Subject: Working medical magneto for schools and museums

Hello,

We lend science-history kits to schools and museums. We want a working medical magneto: the hand-cranked "nerve cure" machine of the nineteenth century, in a locking box with a strength dial in its lid. We would take 200 a year.

With the crank off, it must go into our loan boxes, which measure 320 x 150 x 135 mm high inside, and weigh no more than 4.5 kg. It should look right beside instruments of the period, shut or open. Modern parts are fine where they don't catch the eye.

A teacher turns it at about 120 turns a minute, with no more than 15 N at the hand. The handle must survive a careless 40 N push at its end. At that speed it must flash a small neon lamp (about 90 V) across our test resistor. Our leads end in 2 mm sprung plugs. Two corded hand electrodes and the key travel inside. The electrodes are for show: nobody is to be shocked, and apart from the output terminals nothing on the outside may be live.

The strength must be adjustable with the lid shut, but not by idle fingers, and must stay put during cranking. The dial needs 100 divisions round a full circle. The whole range should use at least 330 degrees of it, and opening the lid may shift the reading by 3 divisions at most.

Use is indoors, dry and a little dusty, ten minutes a day for a school year without service.

We are aiming at a works cost of 700 euros. A small instrument workshop with a joinery bench will build it. It has no money for moulds or dies, and no magnetising plant.

Regards,
Loans and Learning

The designer's answer:

The email pulls two ways. A neon lamp wants 90 V, yet whoever turns the crank or sets the strength must touch nothing live. I settle the electrical side first, because it decides the drive.

**Ninety volts from a slow hand**

120 turns a minute is only 2 Hz. I put two coils of 3,500 turns in series on 9.9 mm mild steel cores of 77 mm². Geared up to 15 Hz they give 2π x 15 x 7,000 x 77e-6 = 51 V per tesla of alternating flux. I expect 0.2 to 0.6 T, so 10 to 30 V, to be tested. Without gearing it would be about 4 V at best. Neither lights the lamp directly, so a contact shorts the winding, lets current build up, and opens twice a turn. I estimate pulses of up to 200 V, also to be tested.

So I need a step-up of 7.5. One belt stage from a 24 mm pulley needs a 180 mm wheel, and the loan box is 135 mm high. Two gear stages would fit, but they would join the rotor to the crank metal to metal, and the simplest winding uses the rotor shaft as one of its two ends. I take one of each: 75 teeth on 25 (3:1), then a 3 mm round polyurethane belt from 60 to 24 mm (2.5:1). The belt insulates, and the rotor runs in flanged plastic bushes. Frame, crank and the screws in the walls then stay out of the circuit. The other end of the winding goes to a slip ring on a phenolic sleeve.

The crank radius is 47.5 mm. The arm's tip sweeps 52 mm round an axis 57 mm above the table, so it clears by 5 mm; a longer arm soon touches. At 15 N the hand gives 0.71 N m, or 95 mN m at the rotor before losses.

**A magnet that looks its age**

Modern block magnets would be smaller and would come magnetised, but the customer opens the lid and expects the period. A hardened steel magnet must be long for its section or it weakens itself. I choose a horseshoe of O1 tool steel, 20 x 9.6 mm in section, about 380 mm along its middle and 0.58 kg. It lies along the back wall, one leg above the other, and the cores sweep past its ends.

That fixes the depth. Gears, belt and slip ring take 37 mm, the yoke 6, the coils 34, the pole shoes 2, the air gap 0.9 and the magnet 9.6, which makes 89.5 mm between the frame bars. With two 8 mm bars, a 0.5 mm shim and 12 mm walls the case is 130 mm deep. End float lets the magnet draw the rotor 0.2 mm nearer, so the gap runs at 0.7 mm. The frame is brass, since a steel back bar would bridge the magnet's legs.

**Setting the strength through a shut lid**

A variable resistor is the obvious control, but it brings the pulses to a spindle in the wall, with only its own insulation in between. Instead I divert flux. A flat steel keeper behind the magnet's ends bridges the legs for the weakest setting and swings clear for the strongest. It carries no current.

An M5 screw through the left end drives it. Its head is only 7 mm across and slotted for a screwdriver, to discourage idle fingers. Thirteen turns move a nut 10.4 mm, and with a 20 mm lever the keeper swings 2 x atan(5.2/20) = 29 degrees. A disc spring behind a pinned collar loads the screw with about 55 N, so that friction holds the setting.

The dial sits on the far side of a hinge. A ball on the keeper, 55.5 mm above its pivot, moves 2 x 55.5 x sin 14.6° = 27.9 mm and pushes a long link to a rack in the lid. Through an intermediate wheel the rack turns a pinion of 4.5 mm pitch radius: 6.2 radians, or 356 degrees. The link's far joint is level with the hinge line and only 16 mm in front of it, so the lid's swing hardly changes the distance. A light spring on the rack takes up play.

**What 200 boxes ask of the shapes**

No moulds or dies means saw, router, lathe, mill and laser cutting. To help hold the 700 euros, the two slower arbors have no bought bearings: they run in oiled holes reamed straight into the brass bars, all the bearings of one bar in one set-up. Lock, hinges, belt, plastic bushes, ball joints, glass and screws are bought.

- Case walls and tray are mahogany, routed and varnished. Inside corners keep the cutter's radius. The bottom is plywood, held in grooves.
- Arbors and rotor shaft are free-cutting steel, turned with shoulders and nickelled. Running play comes off the shaft, so that standard reamers serve.
- Drive gears and pulleys are turned brass, the gears hobbed, and are held by spring pins.
- Magnet, keeper, yoke, rack and dial plate are laser cut. The magnet is then hardened, ground and painted.
- Cores are turned mild steel; bobbins, the terminals' caps and the cords' plugs are turned phenolic.
- The crank is three brass pieces, soft-soldered to keep their temper. It screws into its arbor with M6, and forward cranking tightens it.

The terminals are turned brass studs with a 2 mm cross hole for the customer's plugs, one at each end. The right one sits at 40 mm height, under the frame's cross bar. Bare studs would put pulses of up to 200 V under any hand, so each wears a cap of dark phenolic, open only at the plug's 2.5 mm hole, where the metal lies 1.75 mm deep. Wired electrodes with 2 mm plugs would take the pulses from hand to hand, so their cords hold no wire and their plugs are 4 mm phenolic pins, too thick for the terminals.

**Putting it together**

The body is glued up with two blocks on its floor. Lock, terminals and their caps go in first, then keeper and regulator, which the magnet later hides. The movement is built outside: back bar, cross bars, magnet, rotor, second arbor, belt, crank arbor, front bar, contact springs. It is magnetised complete, lowered onto the blocks with the keeper half drawn, and held by a screw through the front wall and one through the back. The tray is screwed on above. The dial work is built on its plate, fitted in the lid, and linked up once the lid is hung.

**Against the email**

Size: met by the box alone, against 320 x 150 x 135 mm. It is 287 mm over the terminals' caps, about 134 mm over crank bush and hinges, and 120 mm over the dial ring. The stand asked for below has still to fit, with the crank, into the 33 mm left in length. Mass: about 4.0 kg by estimate, against 4.5; to be weighed with the cover and stand asked for below. Period look: met when shut, with dark hardwood, brass and dark caps on the terminals; one small hex-socket screw shows, but only in the back wall. When open, the blue horseshoe suits it, but cross-head screws show in the tray and under the lid, as will a clear cover over the works, so the customer must judge.

Hand force of 15 N: to be tested. The 40 N push: to be tested. At the 4 mm pin's root it gives 40 x 26.8 / 6.28 = 171 MPa, which drawn brass, yielding at about 310, bears. But the 4.6 mm neck of the crank's thread would see about 250 MPa in bending if the crank were not screwed home, under that yield but close enough to need a trial too, and the soldered joints need a trial pull.

Neon lamp: to be tested, once the customer has told us the resistor's value, as a low one would hold the pulses under 90 V. Plugs: met, with 2 mm holes. Lock: met, its bolt moving 4.5 mm through the strike. Electrodes, cords and key inside: met, as the two 25 mm electrodes, 93 mm long, share a 101 x 51 mm bay. The crank has no place in the tray and travels loose in the loan box. Nothing else live on the outside: met by the layout, and each box gets an insulation test. With the lid open the live contact springs and rotor are within reach, so it must be cranked shut. As someone will crank it open all the same, safety with the lid open is missed: a clear cover must be screwed over rotor, contacts and gears before release, and its room beside the link and under the dial work has to be worked out. Nothing limits the pulses, and a lead in a terminal can still bring them to a hand, so both ends of the case bear a plain warning in gilt letters under the varnish: resistor only, never hand to hand. Words alone leave that hazard open: a limit on the current that still lets the lamp flash has to be worked out.

Adjustable when shut: met, from outside the left end. Proof against idle fingers: to be tested, since a firm pinch might turn the small round head; if so, it must be sunk into the wall. Holding during cranking: to be tested. Dial: met, with 100 divisions and 356 degrees against 330. Lid: met. At the 95 degree stop, with the keeper at either end of its swing, the rack shifts 0.55 mm, or 2.0 divisions of the 3 allowed.

A school year without service: to be tested, dust included. The break contact rubs on the plated shaft and will wear, at 18,000 breaks a day, so it needs a harder pair of surfaces if it can't last the year, and a new belt means lifting the movement out. Works cost: not costed; parts and hours at 200 a year have still to be added up against the 700 euros. The plain bearings, the bought fittings and the lack of special tooling serve it.

Two things remain awkward. The magnet needs a magnetising coil that the workshop must hire, from a source yet to be found and priced. And the handle passes so low that the box has to stand at the table's edge, to leave room for knuckles. A push could drop it on someone's feet there, so safe cranking on a table is missed: before release it needs a non-slip stand, tried with a large hand, that lets it be cranked well back from the edge. The loan box leaves only 15 mm above the dial ring, so a higher stand must come apart and travel beside the case. Its height, its hold on the case and what keeps it from tipping have to be worked out. The model has neither the clear cover nor the stand yet, and doesn't show the gilt warning.

design.py (build123d, millimetres) builds the pieces and their assembly, and ends with product, the parts list, where each made piece names the folder of its shop programs. Part 1 of 2:

FILE: design.py
"""Hand-cranked medical magneto in a mahogany case, with a strength dial in the lid."""
from math import acos, asin, atan, atan2, cos, degrees, dist, hypot, pi, radians, sin, tan

from build123d import *

# Case
CASE_L, CASE_W, CASE_H, JOINT_Z = 260, 130, 118, 78
WALL, CORNER_R, TOP_R, RIM_R = 12, 10, 3, 1
INNER_X, INNER_Y = CASE_L / 2 - WALL, CASE_W / 2 - WALL
TOP_LIP = 4  # the top overlaps the lid's walls with this lip
LID_WALL_H, TOP_Z = CASE_H - TOP_LIP - JOINT_Z, CASE_H - WALL
BEAD_Z, BEAD_W, BEAD_DEEP = 2.8, 1, 0.6  # the groove that sets off the lid's bead
TONGUE_T, TONGUE_L, WOOD_FIT = 6, 5, 0.2  # corner joints
GROOVE_W = TONGUE_T + WOOD_FIT
GROOVE_X = INNER_X + GROOVE_W / 2
BOTTOM_Z, BOTTOM_T, BOTTOM_LAP = 4, 6, 3  # the bottom stands in grooves
FLOOR_Z = BOTTOM_Z + BOTTOM_T
AXIS_Z = 57  # height of the arbors, frame screws, left terminal and regulator
FRONT_SCREW_X, BACK_SCREW_X, SCREW_HEAD, SCREW_SUNK = -44.5, 50, 11, 0.6
KEY_Z, KEY_D, KEY_SLOT, KEY_DROP = 59, 5.2, 3.2, 8
KEY_CORNER = 1.1  # the cutter rounds the keyhole's lower corners
CLEAR = {2.5: 2.8, 3: 3.4, 4: 4.5, 5: 5.5, 6: 6.6}  # clearance holes
PITCH = {2.5: 0.45, 3: 0.5, 4: 0.7, 5: 0.8, 6: 1}
SINK = {3: 6.8, 4: 9}  # countersinks for ISO 10642
PLAY, FLOAT = 0.04, 0.2  # taken off a shaft's diameter; end float at each shoulder
SHIM_T = 0.5  # room between frame and front wall, filled by a shim ring that is stuck on the bar

# Hinges and box lock
HINGE_X, HINGE_L, HINGE_W, HINGE_T, LID_OPEN = 75, 50, 10, 3, 95
HINGE_HOLES = [(x, 6.2) for x in (-19, 0, 19)]
HINGE_PILOTS = [(side * HINGE_X + x, y) for side in (-1, 1) for x, y in HINGE_HOLES]
LOCK_L, LOCK_T, LOCK_H, BOLT_THROW = 32, 6, 28, 4.5
LOCK_POCKET_L, LOCK_POCKET_H = LOCK_L + 2, LOCK_H + 2
PLATE_L, PLATE_W, PLATE_T, RECESS_R = 64, 9.5, 1.5, 1.6  # lock's face plate and strike
LOCK_HOLES = [(x, WALL - 5) for x in (-27, 27)]
BOLT_Y, BOLT_Z = WALL - LOCK_T / 2, -5
PILOT_D, PILOT_DEEP = 1.8, 16

# Crank
CRANK_X, CRANK_R, CRANK_ANGLE = 72, 47.5, 208.5
ARM_T, ARM_HUB_W, ARM_TIP_W, ARM_BACK, ARM_PAST, ARM_STANDOFF, ARM_EDGE = 5, 11, 8, 5, 4.5, 12, 0.5
BOSS_D, BOSS_L = 9.5, FLOAT + SHIM_T + WALL + ARM_STANDOFF
STUD_D, STUD_L, STUD_TAP, STUD_RELIEF, STUD_RELIEF_D = 6, 9, 10.5, 2, 4.6  # M6
TENON_L, TENON_W, TENON_H, SPIGOT_D, SOLDER_GAP = 8, 5, 3.5, 5, 0.1
HANDLE_D, HANDLE_L, COLLAR_X, COLLAR_L, COLLAR_W, COLLAR_T = 4, 28, -1, 11, 7, 1.2
BUSH_FLANGE, BUSH_T, BUSH_BORE, BUSH_D = 25, 1.5, 14, 18

# Terminals, one nutted through each end
TERMINAL_Y, TERMINAL_L, TERMINAL_D, TERMINAL_FLANGE = -34, 12, 8.5, 14
RIGHT_TERMINAL_Z = 40  # under the frame's cross bar
SHANK_D, SHANK_L, SHANK_THREAD = 5, 20, 11
PLUG_D, PLUG_Z, PLUG_ROOM = 2, 7.5, 0.5  # the cross hole takes a 2 mm plug, and the cap leaves room for its sprung lamellae
HOOD_D, HOOD_FOOT, HOOD_L, HOOD_FIT = 12, 17.2, 13.5, 0.1  # the insulating cap over each stud

# Frame and drive; the brass bearings are oiled at the arbors' shoulders
BAR_T, FRONT_BAR_H, BACK_BAR_H, CROSS_W = 8, 20, 30, 12
FRAME_Y, FRONT_Y = INNER_Y - BAR_T, SHIM_T + BAR_T - INNER_Y  # inner faces of the back and the front bar
FRONT_BAR_X, BACK_BAR_X = -101, -67  # left ends
CROSS_XS, CROSS_TAP = (-14, INNER_X - CROSS_W / 2), 9.5
REST_Y, REST_L, REST_H = 9, 48, AXIS_Z - CROSS_W / 2 - FLOOR_Z  # a block on the floor carries each cross bar
MODULE, GEAR_TEETH, PINION_TEETH, BACKLASH = 0.8, 75, 25, 0.08  # backlash in modules
PINION_X, ROTOR_X = CRANK_X - MODULE * (GEAR_TEETH + PINION_TEETH) / 2, -59
JOURNAL_D, SEAT_D, ARBOR_D, CRANK_SEAT_D, CRANK_ARBOR_D = 6, 8, 9, 10, 12
LINER_D, LINER_L, LINER_FLANGE, LINER_T = 8, 8, 12, 1  # the rotor's plastic bushes keep the current out of frame and crank
HUB_D, HUB_L, PIN_D = 16, 6, 2.5
GEAR_W, PINION_W, PULLEY_W = 5, 7, 6
BELT_D, BIG_PULLEY_D, SMALL_PULLEY_D, PULLEY_LIP = 3, 60, 24, 1  # diameters at the belt's middle
BELT_GROOVE = 1.2 * BELT_D
WINDOW_D, WINDOWS = 13, [tuple(at.position)[:2] for at in PolarLocations(17, 6)]  # lightening holes of both large wheels
# Stations along the arbors, from the front bar's inner face
SPAN = FRAME_Y - FRONT_Y
GEAR_END, BELT_AT = 14, 18
PULLEY_END = BELT_AT + PULLEY_W / 2 + HUB_L
YOKE_AT, YOKE_T, YOKE_W = 37, 6, 16
GEAR_PIN, PULLEY_PIN, YOKE_PIN = GEAR_END - HUB_L / 2, PULLEY_END - HUB_L / 2, YOKE_AT + YOKE_T / 2
SHAFT_AT, BREAK_AT, RING_AT = 4, 11.5, 31

# Generator: at 120 turns a minute the winding gives 15 Hz and about 10 to 30 V, and each break sends a pulse to the terminals
PULSE_VOLTS = 200
MAGNET_T, MAGNET_LEG, MAGNET_SLOT, POLE_X = 9.6, 20, 20, -83.5
MAGNET_Y, BEND_X = FRAME_Y - MAGNET_T, INNER_X - CROSS_W - MAGNET_LEG - MAGNET_SLOT / 2
CLAMP_X, CLAMP_L, CLAMP_W, CLAMP_T = 0, 52, 14, 4
CLAMP_HOLES = [(0, side * (MAGNET_SLOT / 2 - 2.5)) for side in (-1, 1)]
CORE_R, CORE_D, SHOE_D, SHOE_T, AIR_GAP, CORE_TAP = 21, 10, 14, 2, 0.9, 7.5  # the magnet draws the rotor one end float nearer
COIL_AT = YOKE_AT + YOKE_T
COIL_L = SPAN - MAGNET_T - AIR_GAP - SHOE_T - COIL_AT
CHEEK_D, CHEEK_T, BARREL_D, WINDING_D = 32, 2, 13, 30
BOBBIN_L = COIL_L - FLOAT  # so that the core seats on the yoke
SLEEVE_D, SLEEVE_FLANGE, SLIP_D, SLIP_L = 11, 1.5, 14, 7.5
FLATS_AF, FLATS_L = 5, 6.6  # the break
SPRING_L, SPRING_W, SPRING_T, SPRING_SET, SPRING_SEAT = 33, 5, 0.5, 0.6, 0.4
SPRING_SEAT_W = SPRING_W + 0.2
BLOCK_X, BLOCK_W, BLOCK_L, BLOCK_STEP, BLOCK_TAP = -89, 22, 35.5, 20, 9.5
BLOCK_HOLES = (-7, 7)
SPRINGS = [(at, d / 2 - SPRING_SET) for at, d in ((SHAFT_AT, SEAT_D), (BREAK_AT, SEAT_D), (RING_AT, SLIP_D))]

# Regulator: a slotted screw
ROD_Y, ROD_HEAD, ROD_HEAD_T, ROD_SLOT, ROD_SLOT_DEEP, ROD_TURN = 41, 7, 2.6, 1.2, 1.3, 60
# Its greased M5 thread, 13 turns from weakest to strongest, and its pinned collar
ROD_D, ROD_L, ROD_THREAD, ROD_BORE = 5, 45, 19, 5.1
TRAVEL, SETTING = 13 * PITCH[ROD_D], 6.8 * PITCH[ROD_D]
NUT_X, NUT_L, NUT_W, NUT_HALF, NUT_ROOM = -88, 8, 10, FRAME_Y - ROD_Y, 0.3  # at its weakest the nut is still clear of the poles
STOP_X, STOP_W, STOP_T, STOP_BORE, STOP_HOLES = (NUT_X + NUT_L / 2, -39), 18, 8, LINER_FLANGE + 1, [(-48, -4.5), (-48, 4.5)]
GUIDE_D, GUIDE_HOLE, GUIDE_FLANGE, GUIDE_T = 6.9, 7, 13, 1.5
DISC_D, DISC_BORE, DISC_T, DISC_FREE, DISC_GAP = 10, 5.2, 0.25, 0.55, 0.35  # disc spring DIN 2093 C 10: 55 N in its gap
THRUST_D, THRUST_T, THRUST_NOSE, THRUST_PIN, THRUST_X = 10, 4.6, 7, 2, GUIDE_T + DISC_GAP - INNER_X
THRUST_L, ROD_PIN_AT = NUT_X - TRAVEL - NUT_L / 2 - THRUST_X, CASE_L / 2 + THRUST_X + THRUST_T / 2
# Keeper, upright at its weakest. Its shoulder then covers 95 mm2 of the upper leg, enough for all the flux, and leaves it evenly
PIVOT_X, PIVOT_Z, PIVOT_D, PIVOT_L, PIVOT_SPIGOT, PIVOT_FLANGE, PIVOT_FLANGE_T = -76, 37, 8, 7.5, 4, 16, 1.5
KEEPER_W, KEEPER_T, KEEPER_FOOT, SHOULDER_H, KEEPER_EDGE = 16, 6, 9, 37, 0.6
KEEPER_BACK, KEEPER_BACK_H, KEEPER_TOP = -18.5, (16, 46), -11
KEEPER_Y, LEVER = FRAME_Y + PLAY + KEEPER_T, AXIS_Z - PIVOT_Z  # it floats on its pivot, and the magnet draws it onto its legs
HALF_SWING = atan(TRAVEL / 2 / LEVER)  # at half swing the slot stands upright, and the ball over the pivot
MID_SWING = Rot(0, 0, -degrees(HALF_SWING))
KEEPER_SLOT, SLOT_L, SLOT_OFFSET = 6, 10, (PIVOT_X - NUT_X + TRAVEL / 2) * cos(HALF_SWING)
# Link: the ball's height and the long rod keep the pointer within 2 divisions while the lid swings
BALL_D, BALL_REACH, BALL_TAP, BALL_H, EAR_W = 4.5, 6, 6, 55.5, 8
LINK_D, LINK_L, LINK_Y, SOCKET_L = 2.5, 158, 49, 11
STUD_SEAT = MID_SWING * Location((-BALL_REACH, BALL_H, KEEPER_T / 2), (0, 90, 0))

# Dial
DIAL_Y = 5
RING_D, RING_T, RING_BORE, RING_WALL, RING_R = 95, 2, 73, 1.5, 5
RING_HOLES, RING_SINK = [(0, -43.3), (0, 43.3)], 5.6
LID_BORE = RING_BORE + 2 * RING_WALL + 2 * WOOD_FIT
BEZEL_D, BEZEL_H, SIGHT_D = 70, 11.5, 63
BEZEL_BORE, BEZEL_FOOT, GLASS_Z, GLASS_D, GLASS_T = 67, 2, 7, 66, 2
FOAM_T, FOAM_SEAT = 2, 1.4  # the washer under the ring's skirt, free and squeezed
DIAL_D, DIAL_T = 66.8, 0.8
DIVISIONS, SCALE_IN, SCALE_OUT, MARK_IN, MARK_OUT, TICK_W, TICK_DEEP = 100, 21, 23.4, 19, 24.4, 0.3, 0.3
POINTER_Z, POINTER_T, CAP_D, CAP_H = 2, 0.5, 7, 2.5
# Dial work
CAP_THREAD, CAP_STUD, CAP_TAP, CAP_RELIEF, CAP_RELIEF_D = 2.5, 4, 4.3, 1.5, 1.9
DIAL_PLATE_D, DIAL_PLATE_T = 94, 3
DIAL_MODULE, IDLER_TEETH, POINTER_TEETH, DIAL_GEAR_W = 0.5, 48, 18, 2
IDLER_X, RACK_Y = -DIAL_MODULE * (IDLER_TEETH + POINTER_TEETH) / 2, -DIAL_MODULE * IDLER_TEETH / 2
POINTER_ARBOR_D, DIAL_PIVOT_D, DIAL_PIVOT_L, DIAL_PLAY = 5, 3, 2.5, 0.1
DIAL_ROOM = 0.2  # round the upper pivots: the bridge alone places the wheels
BRIDGE_X, BRIDGE_Y, BRIDGE_T, BRIDGE_POCKET = (-38, 15), (-22, 6), 6, (-30, 7)
BRIDGE_HOLES = [(-34, 0), (11, 0)]
DIAL_GEAR_Z = TOP_Z - DIAL_PLATE_T - DIAL_PLAY - DIAL_GEAR_W
POINTER_SEAT, BRIDGE_DEEP = TOP_Z + POINTER_Z - DIAL_GEAR_Z, DIAL_GEAR_W + 2 * DIAL_PLAY
RACK_BACK, RACK_TAIL, RACK_GAPS, RACK_ROOM = 6, -25, range(-14, 15), 0.5
RACK_CHANNEL = (RACK_Y - RACK_BACK - RACK_ROOM, RACK_Y + DIAL_MODULE + RACK_ROOM)  # it only carries the toothed bar
RACK_ARM_X, RACK_ARM_W, LEG_X, LEG_W, LEG_BEND, LEG_ROOT = 52, 8, 111, 6, 2, 10
LEG_Y, LEG_BALL, LEG_FORK = LINK_Y - DIAL_Y - RACK_Y, JOINT_Z - DIAL_GEAR_Z, 3
# The rack's rail lies beside the link and slides on two greased guides, which are set to the mesh
RAIL_X, RAIL_Y, RAIL_W, RAIL_SLOT, RAIL_SLOT_L, RAIL_SLOT_SHIFT = (-46, 102), 46, 12, 6, 32, -2
RUNNERS, RUNNER_FLANGE, RUNNER_T = [(x, RACK_Y + RAIL_Y) for x in (-38, 62)], 11, 3.5
RAIL_SLOTS = [(x - IDLER_X + RAIL_SLOT_SHIFT, RAIL_Y) for x, y in RUNNERS]
WING_X, WING_Y = (-46, 70), (27, 47.5)  # the dial plate's wing, which carries them
# A spring of 1 to 2 N draws the rack against the link and takes up all play from the keeper on
PULL_D, PULL_WIRE, PULL_COILS, PULL_FREE, PULL_Z, PULL_HOLE = 5, 0.4, 80, 41, 93, 2
POST_AT, POST_D, POST_NECK, POST_GROOVE, POST_HOLE, POST_TIGHT = (10, LINK_Y - DIAL_Y), 5, 2.5, 1, 3, 0.03
POST_HOOK, PULL_L = PULL_Z + DIAL_PLATE_T - TOP_Z, IDLER_X + LEG_X - POST_AT[0] - POST_D / 2

# Electrodes
TUBE_D, TUBE_WALL, TUBE_L, GRIP_D, GRIP_L, GRIP_SPIGOT = 25, 1, 60, 18, 33, 12
KNOT_D, KNOT_Z, CORD_HOLE, CORD_Z = 8, 20, 2.5, 23  # the cord has no wire, and is knotted inside the handle
DUMMY_D, DUMMY_HEAD, DUMMY_L, DUMMY_CORD = 4, 6, 10, 5  # the cords' plugs are dummies, too thick for the terminals
# Their tray is screwed on the cross bars, above the works; its narrow left end takes cords, plugs and key
TRAY_X, TRAY_Y, TRAY_W, TRAY_Z, TRAY_H = (CROSS_XS[0] - CROSS_W / 2, INNER_X - 0.5), 6, 57, AXIS_Z + CROSS_W / 2, 33
TRAY_SIDE, TRAY_END, TRAY_FLOOR, TRAY_R, TRAY_FOOT, TRAY_ARCH = 3, 4, 7, 5.5, 16, 3
NOTCH_X, NOTCH_W, NOTCH_R = CLAMP_X + CLAMP_W / 2 + 1.5, 7, 6.5  # room for the magnet clamp
TRAY_BAYS = [((NOTCH_X + TRAY_END, TRAY_X[1] - TRAY_END), (TRAY_SIDE - TRAY_W / 2, TRAY_W / 2 - TRAY_SIDE)),
             ((TRAY_X[0] + TRAY_END, NOTCH_X + TUBE_D), (TRAY_SIDE - TRAY_W / 2, TRAY_W / 2 - TRAY_SIDE - NOTCH_W))]
TRAY_INSET, PLUG_HOLES = 3, [(-1, -3), (-1, 5)]
TRAY_HOLES = [(CROSS_XS[0] + TRAY_INSET, 0), (CROSS_XS[1] - TRAY_INSET, 0)]


def keeper_ball(drawn):
    """The keeper's lean and the place of its ball, with the nut drawn out so far."""
    aside = PIVOT_X - NUT_X + drawn
    swing = acos(SLOT_OFFSET / hypot(aside, LEVER)) - atan2(LEVER, aside)
    return degrees(HALF_SWING + swing), (PIVOT_X - BALL_H * sin(swing), KEEPER_Y - KEEPER_T / 2, PIVOT_Z + BALL_H * cos(swing))


LEAN, KEEPER_BALL = keeper_ball(SETTING)
RACK_BALL = (IDLER_X + LEG_X - BALL_REACH, LINK_Y, JOINT_Z)
POINTER_ANGLE = 90 + degrees((keeper_ball(0)[1][0] - KEEPER_BALL[0]) / (DIAL_MODULE * POINTER_TEETH / 2))
CUT = Mode.SUBTRACT
ON_FLOOR = (Align.CENTER, Align.CENTER, Align.MIN)


# Features that many pieces share
def step(d, z0, z1, mode=Mode.ADD):
    """A round step along z."""
    with Locations((0, 0, (z0 + z1) / 2)):
        Cylinder(d / 2, abs(z1 - z0), mode=mode)


def slab(xs, ys, zs, mode=Mode.ADD):
    with Locations((sum(xs) / 2, sum(ys) / 2, sum(zs) / 2)):
        Box(*[abs(b - a) for a, b in (xs, ys, zs)], mode=mode)


def panel(xs, ys, r, mode=Mode.ADD):
    """A rounded rectangle in a sketch."""
    with Locations((sum(xs) / 2, sum(ys) / 2)):
        RectangleRounded(xs[1] - xs[0], ys[1] - ys[0], r, mode=mode)


def rim(piece, d, z):
    """The round edge of diameter d at height z."""
    return [e for e in piece.edges().filter_by(GeomType.CIRCLE) if abs(e.radius - d / 2) + abs(e.arc_center.Z - z) < 1e-3]


def tapped(d, deep):
    """A blind thread, down from z = 0."""
    step(d, 0, -deep, CUT)
    step(d - PITCH[d], 0, -deep - 3 * PITCH[d], CUT)


def cross_hole(d, z):
    with Locations(Location((0, 0, z), (0, 90, 0))):
        Hole(d / 2)


def cut_teeth(module, teeth, z0, z1):
    """Involute teeth, 20 degrees; one of them stands on +x."""
    pitch_r, pressure = module * teeth / 2, radians(20)
    base_r, root_r = pitch_r * cos(pressure), pitch_r - 1.25 * module

    def flank(r):
        roll = acos(min(1, base_r / r))
        a = (pi + BACKLASH) / 2 / teeth + tan(roll) - roll - tan(pressure) + pressure
        return r * cos(a), r * sin(a)

    with BuildSketch(mode=Mode.PRIVATE) as gap:
        with BuildLine():
            foot, tip = flank(max(base_r, root_r)), flank(pitch_r + 1.25 * module)
            ThreePointArc(foot, flank(pitch_r), tip)
            Line(tip, (tip[0], 0))
            Polyline((root_r, 0), *[flank(root_r)] * (base_r > root_r), foot)
            mirror(about=Plane.XZ)
        make_face()
    with BuildSketch(Plane.XY.offset(z0)) as gaps:
        with PolarLocations(0, teeth, start_angle=180 / teeth):
            add(gap.sketch)
    extrude(gaps.sketch, amount=z1 - z0, mode=CUT)


def windows():
    with Locations(*WINDOWS):
        Hole(WINDOW_D / 2)


# Case. A wall stands on z = 0 with its outer face on y = 0.
def outer_form(length, width, lid):
    """The rounded outside that the four walls of the body, or of the lid, share."""
    with BuildPart() as form:
        with BuildSketch() as plan:
            with Locations((0, width / 2)):
                RectangleRounded(length, width, CORNER_R)
        extrude(amount=LID_WALL_H if lid else JOINT_Z)
        fillet(form.edges().group_by(Axis.Z)[0 if lid else -1], RIM_R)
        if lid:
            with BuildSketch(Plane.XY.offset(BEAD_Z)):
                add(plan.sketch)
                offset(amount=-BEAD_DEEP, mode=CUT)
            extrude(amount=BEAD_W, mode=CUT)
    return form.part


def long_wall(lid=False):
    with BuildPart() as wall:
        add(outer_form(CASE_L, CASE_W, lid))
        split(bisect_by=Plane.XZ.offset(-WALL))
        with Locations((-GROOVE_X, WALL, 0), (GROOVE_X, WALL, 0)):
            Box(GROOVE_W, 2 * (TONGUE_L + WOOD_FIT), JOINT_Z, align=ON_FLOOR, mode=CUT)
        if not lid:
            slab((-GROOVE_X, GROOVE_X), (WALL - BOTTOM_LAP - WOOD_FIT, WALL), (BOTTOM_Z, FLOOR_Z + WOOD_FIT), CUT)
    return wall.part


def end_wall(lid=False):
    reach = INNER_Y + TONGUE_L
    with BuildPart() as wall:
        add(outer_form(CASE_W, CASE_L, lid))
        with BuildSketch():
            Rectangle(2 * INNER_Y, 2 * WALL)
            with Locations((0, WALL - TONGUE_T / 2)):
                Rectangle(2 * reach, TONGUE_T)
        extrude(amount=JOINT_Z, mode=Mode.INTERSECT)
        if not lid:
            slab((-reach, reach), (WALL - BOTTOM_LAP - WOOD_FIT, WALL), (BOTTOM_Z, FLOOR_Z + WOOD_FIT), CUT)
    return wall.part


def wall_face(x, z=AXIS_Z):
    return Location((x, 0, z), (90, 0, 0))


def rim_recesses(z, way, hinges):
    """Seats and pilot holes in a rim at height z, for the hinges or for the lock's plates; way points into the wood."""
    deep = HINGE_T if hinges else PLATE_T
    with BuildSketch(Plane.XY.offset(z)) as seats:
        if hinges:
            with Locations((-HINGE_X, 0), (HINGE_X, 0)):
                Rectangle(HINGE_L + WOOD_FIT, 2 * WALL)
        else:
            with Locations((0, WALL)):
                RectangleRounded(PLATE_L + 2 * WOOD_FIT, 2 * (PLATE_W + WOOD_FIT), RECESS_R)
    extrude(seats.sketch, amount=way * deep, mode=CUT)
    with Locations(*(HINGE_PILOTS if hinges else LOCK_HOLES)):
        step(PILOT_D, z, z + way * (deep + PILOT_DEEP), CUT)

def keyhole():
    with BuildSketch() as hole:
        with Locations((0, -KEY_DROP / 2)):
            RectangleRounded(KEY_SLOT, KEY_DROP, KEY_CORNER)
        Circle(KEY_D / 2)
    return hole.sketch


def frame_screw_seat():
    CounterSinkHole(CLEAR[6] / 2, SCREW_HEAD / 2 + SCREW_SUNK, counter_sink_angle=90)


def make_front_wall():
    with BuildPart() as wall:
        add(long_wall())
        with Locations(wall_face(CRANK_X)):
            Hole(BUSH_D / 2)
        with Locations(wall_face(FRONT_SCREW_X)):
            frame_screw_seat()
        with BuildSketch(Plane(wall_face(0, KEY_Z))):
            add(keyhole())
        extrude(amount=-WALL, mode=CUT)
        with BuildSketch(Plane(wall_face(0, JOINT_Z)).offset(-WALL)):  # pocket for the lock
            RectangleRounded(LOCK_POCKET_L, 2 * LOCK_POCKET_H, 4)
        extrude(amount=LOCK_T + WOOD_FIT, mode=CUT)
        rim_recesses(JOINT_Z, -1, hinges=False)
    return wall.part

def make_back_wall():
    with BuildPart() as wall:
        add(long_wall())
        with Locations(wall_face(-BACK_SCREW_X)):
            frame_screw_seat()
        with Locations(wall_face(-PIVOT_X, PIVOT_Z)):
            CounterSinkHole(CLEAR[4] / 2, SINK[4] / 2, counter_sink_angle=90)
            step(PIVOT_D, -WALL, PIVOT_SPIGOT + WOOD_FIT - WALL, CUT)
        rim_recesses(JOINT_Z, -1, hinges=True)
    return wall.part


def make_left_end():
    with BuildPart() as wall:
        add(end_wall())
        with Locations(wall_face(-TERMINAL_Y)):
            Hole(CLEAR[SHANK_D] / 2)
        with Locations(wall_face(-ROD_Y)):
            Hole(GUIDE_HOLE / 2)
    return wall.part


def make_right_end():
    with BuildPart() as wall:
        add(end_wall())
        with Locations(wall_face(TERMINAL_Y, RIGHT_TERMINAL_Z)):
            Hole(CLEAR[SHANK_D] / 2)
    return wall.part


def make_bottom():
    with BuildPart() as bottom:
        Box(2 * (INNER_X + BOTTOM_LAP), 2 * (INNER_Y + BOTTOM_LAP), BOTTOM_T, align=ON_FLOOR)
    return bottom.part


def make_frame_block():
    with BuildPart() as block:
        Box(CROSS_W, REST_L, REST_H, align=ON_FLOOR)
    return block.part


def make_lid_front():
    with BuildPart() as wall:
        add(long_wall(lid=True))
        rim_recesses(0, 1, hinges=False)
    return wall.part


def make_lid_back():
    with BuildPart() as wall:
        add(long_wall(lid=True))
        rim_recesses(0, 1, hinges=True)
    return wall.part


def make_lid_end():
    return end_wall(lid=True)


def make_lid_top():
    with BuildPart() as top:
        with BuildSketch(Plane.XY.offset(WALL)):
            RectangleRounded(CASE_L, CASE_W, CORNER_R)
        extrude(amount=-TOP_LIP)
        Box(2 * (INNER_X - WOOD_FIT), 2 * (INNER_Y - WOOD_FIT), WALL, align=ON_FLOOR)
        with Locations((0, DIAL_Y)):
            Hole(LID_BORE / 2)
        fillet(top.edges().group_by(Axis.Z)[-1], TOP_R)
        with Locations(*[(x, DIAL_Y + y) for x, y in RING_HOLES]):
            Hole(CLEAR[3] / 2)
    return top.part


def make_crank_bush():
    with BuildPart() as bush:
        step(BUSH_FLANGE, 0, BUSH_T)
        step(BUSH_D - 0.1, 0, 1 - WALL)
        Hole(BUSH_BORE / 2)
        fillet(rim(bush, BUSH_BORE, BUSH_T), 3)
        fillet(rim(bush, BUSH_FLANGE, BUSH_T), 1)
    return bush.part


def make_terminal():
    with BuildPart() as terminal:
        with BuildSketch(Plane.XZ):
            with BuildLine():
                Polyline((TERMINAL_FLANGE / 2 - 0.6, 2), (TERMINAL_FLANGE / 2, 1.4), (TERMINAL_FLANGE / 2, 0), (0, 0),
                         (0, TERMINAL_L), (TERMINAL_D / 2, TERMINAL_L), (TERMINAL_D / 2, 5.5))
                RadiusArc((TERMINAL_D / 2, 5.5), (TERMINAL_FLANGE / 2 - 0.6, 2), -4)
            make_face()
        revolve()
        step(SHANK_D, 0, -SHANK_L)
        chamfer(rim(terminal, SHANK_D, -SHANK_L), 0.6)
        chamfer(rim(terminal, TERMINAL_D, TERMINAL_L), 0.3)
        cross_hole(PLUG_D, PLUG_Z)
    return terminal.part


def make_terminal_cap():
    """Covers the stud but for the plug's hole; a 2 mm rod through both lines them up while the glue sets."""
    bore, foot = (TERMINAL_D + HOOD_FIT) / 2, TERMINAL_FLANGE / 2 + HOOD_FIT
    with BuildPart() as cap:
        with BuildSketch(Plane.XZ):
            Polygon((foot, 0), (HOOD_FOOT / 2, 0), (HOOD_FOOT / 2, 3), (HOOD_D / 2, 6), (HOOD_D / 2, HOOD_L), (0, HOOD_L),
                    (0, TERMINAL_L + HOOD_FIT), (bore, TERMINAL_L + HOOD_FIT), (bore, 5.6), (foot, 2.1), align=None)
        revolve()
        fillet(rim(cap, HOOD_D, HOOD_L), 1)
        cross_hole(PLUG_D + PLUG_ROOM, PLUG_Z)
    return cap.part


# Crank: three pieces, soft-soldered so that the brass keeps its temper. It screws into its arbor, and cranking clockwise draws it tight.
def make_crank_arm():
    with BuildPart() as arm:
        with BuildSketch() as plan:
            tip = CRANK_R + ARM_PAST
            Polygon((tip, ARM_TIP_W / 2), (-ARM_BACK, ARM_HUB_W / 2), (-ARM_BACK, -ARM_HUB_W / 2), (tip, -ARM_TIP_W / 2), align=None)
            fillet(plan.vertices(), 2)
        extrude(amount=ARM_T)
        chamfer(arm.edges().group_by(Axis.Z)[-1], ARM_EDGE)
        with BuildSketch():  # mortise for the boss
            SlotOverall(TENON_L + SOLDER_GAP, TENON_W + SOLDER_GAP)
        extrude(amount=TENON_H + SOLDER_GAP, mode=CUT)
        with Locations((CRANK_R, 0)):
            Hole(SPIGOT_D / 2)
    return arm.part


def crank_boss_blank():
    with BuildPart() as boss:
        step(BOSS_D, 0, BOSS_L + TENON_H)
        step(STUD_RELIEF_D, 0, -STUD_RELIEF)
        step(STUD_D, -STUD_RELIEF, -STUD_L)
        chamfer(rim(boss, STUD_D, -STUD_L), 0.7)
    return boss.part


def make_crank_boss():
    with BuildPart() as boss:
        add(crank_boss_blank())
        split(bisect_by=Plane.XY.offset(BOSS_L), keep=Keep.BOTTOM)
        with BuildSketch(Plane.XY.offset(BOSS_L)):
            SlotOverall(TENON_L, TENON_W)
        extrude(amount=TENON_H)
    return boss.part


def crank_pin_blank():
    with BuildPart() as pin:
        step(HANDLE_D, 0, HANDLE_L)
        step(COLLAR_L - 2 * COLLAR_X + 0.2, 0, COLLAR_T)
        step(SPIGOT_D - SOLDER_GAP, 0, -ARM_T)
        chamfer(rim(pin, HANDLE_D, HANDLE_L), 0.4)
    return pin.part


def make_crank_pin():
    with BuildPart() as pin:
        add(crank_pin_blank())
        with BuildSketch():  # the collar is oblong, and lies along the arm
            with Locations((COLLAR_X, 0)):
                SlotOverall(COLLAR_L, COLLAR_W)
        extrude(amount=HANDLE_L, both=True, mode=Mode.INTERSECT)
    return pin.part


# Frame: the bars have the case's x, and their outer face on z = BAR_T
def frame_bar(left, height, bearings, screw_x):
    with BuildPart() as bar:
        slab((left, INNER_X), (-height / 2, height / 2), (0, BAR_T))
        for x, d in (*bearings, (screw_x, 6)):
            with Locations((x, 0)):
                Hole(d / 2)
        with Locations(*[(x, 0, BAR_T) for x in CROSS_XS]):
            CounterSinkHole(CLEAR[4] / 2, SINK[4] / 2, counter_sink_angle=90)
    return bar.part


def make_front_bar():
    with BuildPart() as bar:
        add(frame_bar(FRONT_BAR_X, FRONT_BAR_H, [(ROTOR_X, LINER_D), (PINION_X, JOURNAL_D), (CRANK_X, CRANK_SEAT_D)], FRONT_SCREW_X))
        with Locations(*[(BLOCK_X + x, 0, BAR_T) for x in BLOCK_HOLES]):
            CounterSinkHole(CLEAR[3] / 2, SINK[3] / 2, counter_sink_angle=90)
    return bar.part


def make_back_bar():
    with BuildPart() as bar:
        add(frame_bar(BACK_BAR_X, BACK_BAR_H, [(ROTOR_X, LINER_D), (PINION_X, JOURNAL_D), (CRANK_X, JOURNAL_D)], BACK_SCREW_X))
        with Locations(*[(CLAMP_X + x, y) for x, y in CLAMP_HOLES]):
            Hole(4 / 2)  # M4
        with Locations(*STOP_HOLES):
            Hole(3 / 2)  # M3
    return bar.part


def make_cross_bar():
    with BuildPart() as bar:
        Box(CROSS_W, CROSS_W, SPAN, align=ON_FLOOR)
        with Locations(Pos(0, 0, SPAN), Rot(180, 0, 0)):
            tapped(4, CROSS_TAP)
        with Locations((0, TRAY_INSET, 0)):
            cross_hole(3, TRAY_Y - FRONT_Y)  # M3, for the tray
    return bar.part


# Drive: arbors and wheels have z = 0 on the front bar's inner face
def arbor_blank(seat_end, seat_d=SEAT_D, body_d=ARBOR_D, front_d=JOURNAL_D, inset=0):
    front, back, ends = FLOAT + inset, SPAN - FLOAT - inset, BAR_T - FLOAT - 2 * inset
    with BuildPart() as arbor:
        step(front_d - PLAY, -ends, front)
        step(seat_d - PLAY, front, seat_end)
        step(body_d, seat_end, back)
        step(JOURNAL_D - PLAY, back, SPAN + ends)
        chamfer(rim(arbor, front_d - PLAY, -ends) + rim(arbor, JOURNAL_D - PLAY, SPAN + ends), 0.4)
    return arbor.part


def rotor_shaft_blank():
    return arbor_blank(COIL_AT, inset=LINER_T)


def crank_arbor_blank():
    return arbor_blank(GEAR_END, CRANK_SEAT_D, CRANK_ARBOR_D, CRANK_SEAT_D)


def make_crank_arbor():
    with BuildPart() as arbor:
        add(crank_arbor_blank())
        with Locations(Location((0, 0, FLOAT - BAR_T), (180, 0, 0))):
            tapped(STUD_D, STUD_TAP)
        cross_hole(PIN_D, GEAR_PIN)
    return arbor.part


def make_pinion_arbor():
    with BuildPart() as arbor:
        add(arbor_blank(PULLEY_END))
        for z in (GEAR_PIN, PULLEY_PIN):
            cross_hole(PIN_D, z)
    return arbor.part


def make_rotor_shaft():
    with BuildPart() as shaft:
        add(rotor_shaft_blank())
        for z in (PULLEY_PIN, YOKE_PIN):
            cross_hole(PIN_D, z)
        for side in (-1, 1):  # the break spring leaves the shaft at each flat, just before the cores face the poles
            with Locations((0, side * (FLATS_AF + SEAT_D) / 2, BREAK_AT)):
                Box(SEAT_D, SEAT_D, FLATS_L, mode=CUT)
    return shaft.part


def teeth_span(width):
    """Gear and pinion are centred on one plane."""
    return (GEAR_END - HUB_L - PINION_W / 2 - width / 2, GEAR_END - HUB_L - PINION_W / 2 + width / 2)


def wheel_blank(teeth, width, bore):
    with BuildPart() as wheel:
        step(MODULE * (teeth + 2), *teeth_span(width))
        step(HUB_D, FLOAT, GEAR_END)
        Hole(bore / 2)
    return wheel.part


def make_gear():
    with BuildPart() as gear:
        add(wheel_blank(GEAR_TEETH, GEAR_W, CRANK_SEAT_D))
        windows()
        cross_hole(PIN_D, GEAR_PIN)
        cut_teeth(MODULE, GEAR_TEETH, *teeth_span(GEAR_W))
    return gear.part


def make_pinion():
    with BuildPart() as pinion:
        add(wheel_blank(PINION_TEETH, PINION_W, SEAT_D))
        cross_hole(PIN_D, GEAR_PIN)
        cut_teeth(MODULE, PINION_TEETH, *teeth_span(PINION_W))
    return pinion.part


def pulley(d):
    with BuildPart() as wheel:
        step(d + 2 * PULLEY_LIP, BELT_AT - PULLEY_W / 2, BELT_AT + PULLEY_W / 2)
        step(HUB_D, BELT_AT, PULLEY_END)
        with BuildSketch(Plane.XZ):
            with Locations(((d - BELT_D) / 2 + BELT_D, BELT_AT)):
                SlotOverall(2 * BELT_D, BELT_GROOVE)
        revolve(mode=CUT)
        Hole(SEAT_D / 2)
        cross_hole(PIN_D, PULLEY_PIN)
    return wheel.part


def make_drive_pulley():
    with BuildPart() as wheel:
        add(pulley(BIG_PULLEY_D))
        windows()
    return wheel.part


def make_rotor_pulley():
    return pulley(SMALL_PULLEY_D)


# Generator
def make_magnet():
    """Its bend is pushed against the right cross bar, which places the poles."""
    reach = BEND_X - POLE_X
    with BuildPart() as magnet:
        with BuildSketch():
            SlotCenterToCenter(2 * reach, MAGNET_SLOT + 2 * MAGNET_LEG)
            SlotCenterToCenter(2 * reach, MAGNET_SLOT, mode=CUT)
            split(bisect_by=Plane.YZ)
        extrude(amount=MAGNET_T)
        fillet(magnet.edges().filter_by(Axis.Z).group_by(Axis.X)[0], 1)
    return magnet.part


def make_magnet_clamp():
    with BuildPart() as clamp:
        with BuildSketch():
            RectangleRounded(CLAMP_W, CLAMP_L, 3)
            with Locations(*CLAMP_HOLES):
                Circle(CLEAR[4] / 2, mode=CUT)
        extrude(amount=CLAMP_T)
    return clamp.part


def make_yoke():
    with BuildPart() as yoke:
        with BuildSketch():
            SlotCenterToCenter(2 * CORE_R, YOKE_W, rotation=90)
        extrude(amount=YOKE_T)
        Hole(SEAT_D / 2)
        with Locations(*[Location((0, y, 0), (180, 0, 0)) for y in (-CORE_R, CORE_R)]):
            CounterSinkHole(CLEAR[4] / 2, SINK[4] / 2, counter_sink_angle=90)
        cross_hole(PIN_D, YOKE_T / 2)
    return yoke.part


def make_core():
    with BuildPart() as core:
        step(CORE_D - 0.1, 0, COIL_L)
        step(SHOE_D, COIL_L, COIL_L + SHOE_T)
        with Locations(Rot(180, 0, 0)):
            tapped(4, CORE_TAP)
    return core.part


def make_bobbin():
    with BuildPart() as bobbin:
        step(CHEEK_D, 0, CHEEK_T)
        step(BARREL_D, 0, BOBBIN_L)
        step(CHEEK_D, BOBBIN_L - CHEEK_T, BOBBIN_L)
        Hole(CORE_D / 2)
    return bobbin.part


def make_ring_sleeve():
    with BuildPart() as sleeve:
        step(SLEEVE_D - PLAY, PULLEY_END, YOKE_AT)
        step(SLIP_D, YOKE_AT - SLEEVE_FLANGE, YOKE_AT)
        step(SEAT_D, PULLEY_END, YOKE_AT, CUT)
        chamfer(rim(sleeve, SLEEVE_D - PLAY, PULLEY_END), 0.3)
    return sleeve.part


def make_slip_ring():
    with BuildPart() as ring:
        step(SLIP_D, 0, SLIP_L)
        Hole(SLEEVE_D / 2)
    return ring.part


def make_contact_block():
    """Its origin lies on the front bar's inner face, at the height of the arbors."""
    low, high = SPRINGS[0][1] + SPRING_SEAT, SPRINGS[-1][1] + SPRING_SEAT
    sides = (-BLOCK_W / 2, BLOCK_W / 2)
    with BuildPart() as block:
        slab(sides, (0, BLOCK_L), (-FRONT_BAR_H / 2, low))
        slab(sides, (BLOCK_STEP, BLOCK_L), (0, high))
        for y, z in SPRINGS:
            with Locations((0, y, z)):
                Box(BLOCK_W, SPRING_SEAT_W, SPRING_SEAT, align=ON_FLOOR, mode=CUT)
                Hole(3 / 2)  # M3
        with Locations(*[Location((x, 0, 0), (90, 0, 0)) for x in BLOCK_HOLES]):
            tapped(3, BLOCK_TAP)
    return block.part


def make_contact_spring():
    with BuildPart() as spring:
        with BuildSketch():
            with Locations(((SPRING_L - SPRING_W) / 2, 0)):
                RectangleRounded(SPRING_L + SPRING_W, SPRING_W, 1)
            Circle(CLEAR[3] / 2, mode=CUT)
        extrude(amount=SPRING_T)
    return spring.part


# Regulator
def regulator_screw_blank():
    with BuildPart() as rod:
        step(ROD_HEAD, 0, ROD_HEAD_T)
        step(ROD_D, 0, -ROD_L)
        fillet(rim(rod, ROD_HEAD, ROD_HEAD_T), 0.8)
        chamfer(rim(rod, ROD_D, -ROD_L), 0.6)
    return rod.part


def make_regulator_screw():
    with BuildPart() as rod:
        add(regulator_screw_blank())
        with Locations((0, 0, ROD_HEAD_T)):
            Box(ROD_HEAD, ROD_SLOT, 2 * ROD_SLOT_DEEP, mode=CUT)
        cross_hole(THRUST_PIN, -ROD_PIN_AT)
    return rod.part


# Its works
def keeper_slot(width=KEEPER_SLOT):
    with BuildSketch() as slot:
        with Locations(MID_SWING * Pos(-SLOT_OFFSET, LEVER / cos(HALF_SWING))):
            SlotCenterToCenter(SLOT_L, width, rotation=90)
    return slot.sketch


def keeper_plan():
    """Above the shoulder a notch clears the rest of the upper leg; the ear for the ball stands over the magnet."""
    half = KEEPER_W / 2
    low, high = [tuple((STUD_SEAT * Pos(0, side * EAR_W / 2)).position)[:2] for side in (-1, 1)]
    with BuildSketch() as plan:
        Polygon((half, -KEEPER_FOOT), (half, SHOULDER_H), (-half, SHOULDER_H), (-half, low[1]), low, high, (KEEPER_TOP, high[1]),
                *[(KEEPER_BACK, h) for h in KEEPER_BACK_H[::-1]], (-half, -KEEPER_FOOT), align=None)
        fillet(plan.vertices().sort_by(Axis.Y)[2:], 1.5)
        fillet(plan.vertices().group_by(Axis.Y)[0], half - 1)
    return plan.sketch


def make_keeper():
    with BuildPart() as keeper:
        extrude(keeper_plan(), amount=KEEPER_T)
        chamfer(keeper.edges().group_by(Axis.Z)[-1], KEEPER_EDGE)  # rides onto the upper leg
        extrude(keeper_slot(), amount=KEEPER_T, mode=CUT)
        Hole(PIVOT_D / 2)
        with Locations(STUD_SEAT):
            tapped(LINK_D, BALL_TAP)
    return keeper.part


def make_keeper_pivot():
    with BuildPart() as pivot:
        step(PIVOT_FLANGE, 0, PIVOT_FLANGE_T)
        step(PIVOT_D - PLAY, 0, PIVOT_L)
        step(PIVOT_D - WOOD_FIT, 0, -PIVOT_SPIGOT)
        chamfer(rim(pivot, PIVOT_D - PLAY, PIVOT_L), 0.4)
        Hole(4 / 2)  # M4
    return pivot.part


def make_keeper_nut():
    """Its pin drives the keeper, whose face keeps it from turning."""
    with BuildPart() as nut:
        with Locations((0, 0, -NUT_W / 2)):
            Box(NUT_L, NUT_W, NUT_W / 2 + NUT_HALF - NUT_ROOM, align=ON_FLOOR)
        step(KEEPER_SLOT - PLAY, 0, NUT_HALF + KEEPER_T)
        chamfer(rim(nut, KEEPER_SLOT - PLAY, NUT_HALF + KEEPER_T), 0.4)
        cross_hole(ROD_D, 0)
    return nut.part

def make_nut_stop():
    """Between the magnet's legs; it ends the nut's travel in line with the screw."""
    with BuildPart() as stop:
        slab(STOP_X, (-STOP_W / 2, STOP_W / 2), (0, STOP_T))
        with Locations((ROTOR_X, 0)):
            Hole(STOP_BORE / 2)
        with Locations(*[(*at, STOP_T) for at in STOP_HOLES]):
            CounterSinkHole(CLEAR[3] / 2, SINK[3] / 2, counter_sink_angle=90)
    return stop.part


def make_regulator_bush():
    with BuildPart() as bush:
        step(GUIDE_D, -WALL, 0)
        step(GUIDE_FLANGE, 0, GUIDE_T)
        Hole(ROD_BORE / 2)
    return bush.part


def regulator_collar_blank():
    with BuildPart() as collar:
        step(THRUST_D, 0, THRUST_T)
        step(THRUST_NOSE, 0, THRUST_L)
        Hole(ROD_BORE / 2)
    return collar.part


def make_regulator_collar():
    """Pinned on the screw, it takes the thrust through a disc spring; its nose stops the nut at the strongest."""
    with BuildPart() as collar:
        add(regulator_collar_blank())
        cross_hole(THRUST_PIN, THRUST_T / 2)
    return collar.part


# Dial. Ring and bezel have z = 0 on the face that they lie on.
def dial_ring_blank():
    skirt, end = RING_BORE + 2 * RING_WALL, BEZEL_FOOT + FOAM_SEAT - WALL
    with BuildPart() as ring:
        with BuildSketch(Plane.XZ) as section:
            Polygon((RING_BORE / 2, end), (skirt / 2, end), (skirt / 2, 0), (RING_D / 2, 0),
                    (RING_D / 2, RING_T), (RING_BORE / 2, RING_T), align=None)
            fillet(section.vertices().sort_by_distance((skirt / 2, 0))[0], TOP_R)
            fillet(section.vertices().sort_by_distance((RING_BORE / 2, RING_T))[0], RING_R)
        revolve()
        chamfer(rim(ring, RING_D, RING_T), 0.3)
    return ring.part

def make_dial_ring():
    with BuildPart() as ring:
        add(dial_ring_blank())
        with Locations(*[(x, y, RING_T) for x, y in RING_HOLES]):
            CounterSinkHole(CLEAR[3] / 2, RING_SINK / 2, counter_sink_angle=90)
    return ring.part


def make_bezel():
    with BuildPart() as bezel:
        step(BEZEL_D, 0, BEZEL_H)
        step(RING_BORE + 2 * RING_WALL, 0, BEZEL_FOOT)  # held down by the ring's skirt and its washer
        step(BEZEL_BORE, 0, GLASS_Z + GLASS_T, CUT)
        Hole(SIGHT_D / 2)
        fillet(rim(bezel, BEZEL_D, BEZEL_H), 1.5)
        fillet(rim(bezel, SIGHT_D, BEZEL_H), 1.8)
    return bezel.part


def make_bezel_washer():
    with BuildPart() as washer:
        step(RING_BORE + 2 * RING_WALL, 0, FOAM_T)
        Hole(BEZEL_D / 2 + 0.2)
    return washer.part


def make_glass_spacer():
    with BuildPart() as spacer:
        step(DIAL_D, DIAL_T, GLASS_Z)
        Hole(SIGHT_D / 2)
    return spacer.part


def dial_blank():
    with BuildPart() as dial:
        step(DIAL_D, 0, DIAL_T)
        Hole(POINTER_ARBOR_D / 2 + 0.5)
    return dial.part


# Ticks as (angle, inner radius, outer radius): every fifth is long
TICKS = [(360 * k / DIVISIONS, *((SCALE_IN, SCALE_OUT) if k % 5 else (MARK_IN, MARK_OUT))) for k in range(DIVISIONS)]


def make_dial():
    with BuildPart() as dial:
        add(dial_blank())
        with BuildSketch(Plane.XY.offset(DIAL_T)):
            for r in (SCALE_OUT, SCALE_IN):
                Circle(r + TICK_W / 2)
                Circle(r - TICK_W / 2, mode=CUT)
            for inner, outer in ((SCALE_IN, SCALE_OUT), (MARK_IN, MARK_OUT)):
                with Locations(*[Rot(0, 0, a) * Pos((inner + outer) / 2, 0) for a, r, _ in TICKS if r == inner]):
                    Rectangle(outer - inner, TICK_W)
        extrude(amount=-TICK_DEEP, mode=CUT)
    return dial.part


def make_pointer():
    with BuildPart() as pointer:
        with BuildSketch():
            with BuildLine():  # fish tail, shaft, spade and needle
                Polyline((-12.6, 0), (-13.8, 1.6), (-12.4, 2.2), (-9.5, 0.7), (7.5, 0.7), (12, 2.6), (15.5, 0.7), (SCALE_OUT + 1, 0.2), (SCALE_OUT + 1, 0))
                mirror(about=Plane.XZ)
            make_face()
            Circle(CAP_D / 2 - 0.5)
            Circle(CAP_THREAD / 2 + 0.05, mode=CUT)
        extrude(amount=POINTER_T)
    return pointer.part


def make_pointer_cap():
    with BuildPart() as cap:
        step(CAP_D, 0, CAP_H)
        step(CAP_RELIEF_D, 0, -CAP_RELIEF)
        step(CAP_THREAD, -CAP_RELIEF, -CAP_STUD)
        chamfer(rim(cap, CAP_THREAD, -CAP_STUD), 0.3)
        fillet(rim(cap, CAP_D, CAP_H), 0.6)
    return cap.part


# Dial work: its wheels have z = 0 on their underside
def dial_wheel_blank(teeth, top_d, top):
    with BuildPart() as wheel:
        step(DIAL_MODULE * (teeth + 2), 0, DIAL_GEAR_W)
        step(top_d - PLAY, 0, top)
        step(DIAL_PIVOT_D - PLAY, 0, -DIAL_PIVOT_L)
    return wheel.part


def idler_blank():
    return dial_wheel_blank(IDLER_TEETH, DIAL_PIVOT_D, DIAL_GEAR_W + DIAL_PIVOT_L)


def pointer_pinion_blank():
    return dial_wheel_blank(POINTER_TEETH, POINTER_ARBOR_D, POINTER_SEAT)


def make_idler_wheel():
    with BuildPart() as wheel:
        add(idler_blank())
        cut_teeth(DIAL_MODULE, IDLER_TEETH, 0, DIAL_GEAR_W)
    return wheel.part


def make_pointer_pinion():
    with BuildPart() as pinion:
        add(pointer_pinion_blank())
        with Locations((0, 0, POINTER_SEAT)):
            tapped(CAP_THREAD, CAP_TAP)
        cut_teeth(DIAL_MODULE, POINTER_TEETH, 0, DIAL_GEAR_W)
    return pinion.part


def rack_plan(end):
    """Toothed bar, arm and rail, with the leg in the flat as far as x = end; the pitch line is y = 0."""
    (left, right), near, far = RAIL_X, RAIL_Y - RAIL_W / 2, RAIL_Y + RAIL_W / 2
    with BuildSketch() as plan:
        Polygon((RACK_TAIL, -RACK_BACK), (RACK_ARM_X + RACK_ARM_W, -RACK_BACK), (RACK_ARM_X + RACK_ARM_W, near), (right, near),
                (right, LEG_Y - LEG_W / 2), (end, LEG_Y - LEG_W / 2), (end, LEG_Y + LEG_W / 2), (right - LEG_ROOT, LEG_Y + LEG_W / 2),
                (right - LEG_ROOT, far), (left, far), (left, near), (RACK_ARM_X, near), (RACK_ARM_X, DIAL_MODULE), (RACK_TAIL, DIAL_MODULE), align=None)
    return plan.sketch


def make_rack():
    t, m = DIAL_GEAR_W, DIAL_MODULE
    with BuildPart() as rack:
        extrude(rack_plan(LEG_X - LEG_BEND), amount=t)
        with BuildSketch(Plane.XZ.offset(-LEG_Y)):
            with BuildLine():
                FilletPolyline((LEG_X - 2 * LEG_BEND, t / 2), (LEG_X + t / 2, t / 2), (LEG_X + t / 2, LEG_BALL - LEG_FORK), radius=LEG_BEND + t / 2)
            trace(line_width=t)
        extrude(amount=LEG_W / 2, both=True)
        with BuildSketch(Plane.YZ.offset(LEG_X)):  # the fork drops over the link's stud, and the spring hooks above it
            with Locations((LEG_Y, LEG_BALL - LEG_FORK)):
                SlotCenterToCenter(2 * LEG_FORK, CLEAR[LINK_D], rotation=90)
            with Locations((LEG_Y, PULL_Z - DIAL_GEAR_Z)):
                Circle(PULL_HOLE / 2)
        extrude(amount=t, mode=CUT)
        with BuildSketch():
            with Locations(*RAIL_SLOTS):
                SlotCenterToCenter(RAIL_SLOT_L, RAIL_SLOT)
            with Locations(*[(k * pi * m, -m / 8) for k in RACK_GAPS]):
                Trapezoid(m * (pi / 2 + BACKLASH + 2 * tan(radians(20))), 2.25 * m, 70, rotation=180)
        extrude(amount=t, mode=CUT)
    return rack.part


def make_rack_guide():
    with BuildPart() as guide:
        step(RAIL_SLOT - PLAY, 0, BRIDGE_DEEP)
        step(RUNNER_FLANGE, BRIDGE_DEEP, BRIDGE_DEEP + RUNNER_T)
        Hole(CLEAR[3] / 2)
    return guide.part


def make_spring_post():
    with BuildPart() as post:
        step(POST_HOLE + POST_TIGHT, 0, DIAL_PLATE_T - FLOAT)
        step(POST_D, 0, POST_HOOK + POST_GROOVE / 2)
        step(POST_NECK, 0, POST_HOOK - POST_GROOVE)
        step(POST_D, POST_HOOK - POST_GROOVE / 2, POST_HOOK - 2)
        chamfer(rim(post, POST_HOLE + POST_TIGHT, DIAL_PLATE_T - FLOAT), 0.3)
    return post.part


def make_rack_spring():
    return tube(PULL_D, PULL_D - 2 * PULL_WIRE, PULL_L)


def dial_plate_plan():
    with BuildSketch() as plan:
        Circle(DIAL_PLATE_D / 2)
        panel(WING_X, WING_Y, 5)
    return plan.sketch


def make_dial_plate():
    with BuildPart() as plate:
        extrude(dial_plate_plan(), amount=-DIAL_PLATE_T)
        with Locations(POST_AT):
            Hole(POST_HOLE / 2)
        Hole((POINTER_ARBOR_D + DIAL_ROOM) / 2)
        with Locations((IDLER_X, 0)):
            Hole((DIAL_PIVOT_D + DIAL_ROOM) / 2)
        with Locations(*RING_HOLES, *RUNNERS):
            Hole(3 / 2)  # M3
        with Locations(*BRIDGE_HOLES):
            CounterSinkHole(CLEAR[3] / 2, SINK[3] / 2, counter_sink_angle=90)
    return plate.part


def make_dial_bridge():
    with BuildPart() as bridge:
        slab(BRIDGE_X, BRIDGE_Y, (-BRIDGE_T, 0))
        slab(BRIDGE_X, RACK_CHANNEL, (-BRIDGE_DEEP, 0), CUT)
        slab(BRIDGE_POCKET, (RACK_Y, BRIDGE_Y[1]), (-BRIDGE_DEEP, 0), CUT)
        with Locations((0, 0), (IDLER_X, 0)):
            Hole(DIAL_PIVOT_D / 2)
        with Locations(*BRIDGE_HOLES):
            Hole(3 / 2)  # M3
    return bridge.part


# Electrodes
def make_electrode():
    with BuildPart() as tube:
        step(TUBE_D, 0, TUBE_L)
        Hole(TUBE_D / 2 - TUBE_WALL)
    return tube.part


def make_electrode_handle():
    with BuildPart() as handle:
        step(GRIP_D, 0, GRIP_L)
        step(TUBE_D, GRIP_L - 4, GRIP_L)
        step(TUBE_D - 2 * TUBE_WALL - 0.3, GRIP_L, GRIP_L + GRIP_SPIGOT)
        fillet(rim(handle, GRIP_D, 0) + rim(handle, GRIP_D, GRIP_L - 4), 3)
        step(KNOT_D, KNOT_Z, GRIP_L + GRIP_SPIGOT, CUT)
        with Locations(Location((0, 0, CORD_Z), (0, -90, 0))):
            step(CORD_HOLE, 0, GRIP_D, CUT)
    return handle.part


def make_cord_plug():
    """A dummy without metal; the cord is glued into its head."""
    with BuildPart() as plug:
        step(DUMMY_D, 0, -DUMMY_L)
        step(DUMMY_HEAD, 0, DUMMY_L)
        step(CORD_HOLE, DUMMY_CORD, DUMMY_L, CUT)
        chamfer(rim(plug, DUMMY_D, -DUMMY_L), 0.4)
    return plug.part


def make_electrode_tray():
    with BuildPart() as tray:
        slab(TRAY_X, (-TRAY_W / 2, TRAY_W / 2), (0, TRAY_H))
        slab((TRAY_X[0] + TRAY_FOOT, TRAY_X[1] - TRAY_FOOT), (-TRAY_W / 2, TRAY_W / 2), (0, TRAY_ARCH), CUT)
        with BuildSketch():
            panel((TRAY_X[0] - TRAY_W, NOTCH_X), (TRAY_W / 2 - NOTCH_W, TRAY_W), NOTCH_R)
        extrude(amount=TRAY_H, mode=CUT)
        with BuildSketch(Plane.XY.offset(TRAY_FLOOR)):
            for xs, ys in TRAY_BAYS:
                panel(xs, ys, TRAY_R)
        extrude(amount=TRAY_H, mode=CUT)
        for d, holes in ((CLEAR[3], TRAY_HOLES), (DUMMY_D + WOOD_FIT, PLUG_HOLES)):
            with Locations(*holes):
                step(d, 0, TRAY_FLOOR, CUT)
    return tray.part


# Bought parts
def screw(d, length, head_d, head_h=0, slot=0):
    """Countersunk, or with a raised head of head_h; slot is the width of a screwdriver slot."""
    with BuildPart() as piece:
        step(d, 0, -length)
        if head_h:
            step(head_d, 0, head_h)
            fillet(rim(piece, head_d, head_h), head_h / 3)
        else:
            Cone(d / 2, head_d / 2, (head_d - d) / 2, align=(Align.CENTER, Align.CENTER, Align.MAX))
        with Locations((0, 0, head_h)):
            if slot:
                Box(head_d, slot, d / 2, mode=CUT)
            else:
                Cylinder(d / 3, d, mode=CUT)
    return piece.part


def wood_screw(d, length):
    with BuildPart() as piece:
        add(screw(d, length, 2 * d, slot=0.6))
        chamfer(rim(piece, d, -length), 0.45 * d)
    return piece.part
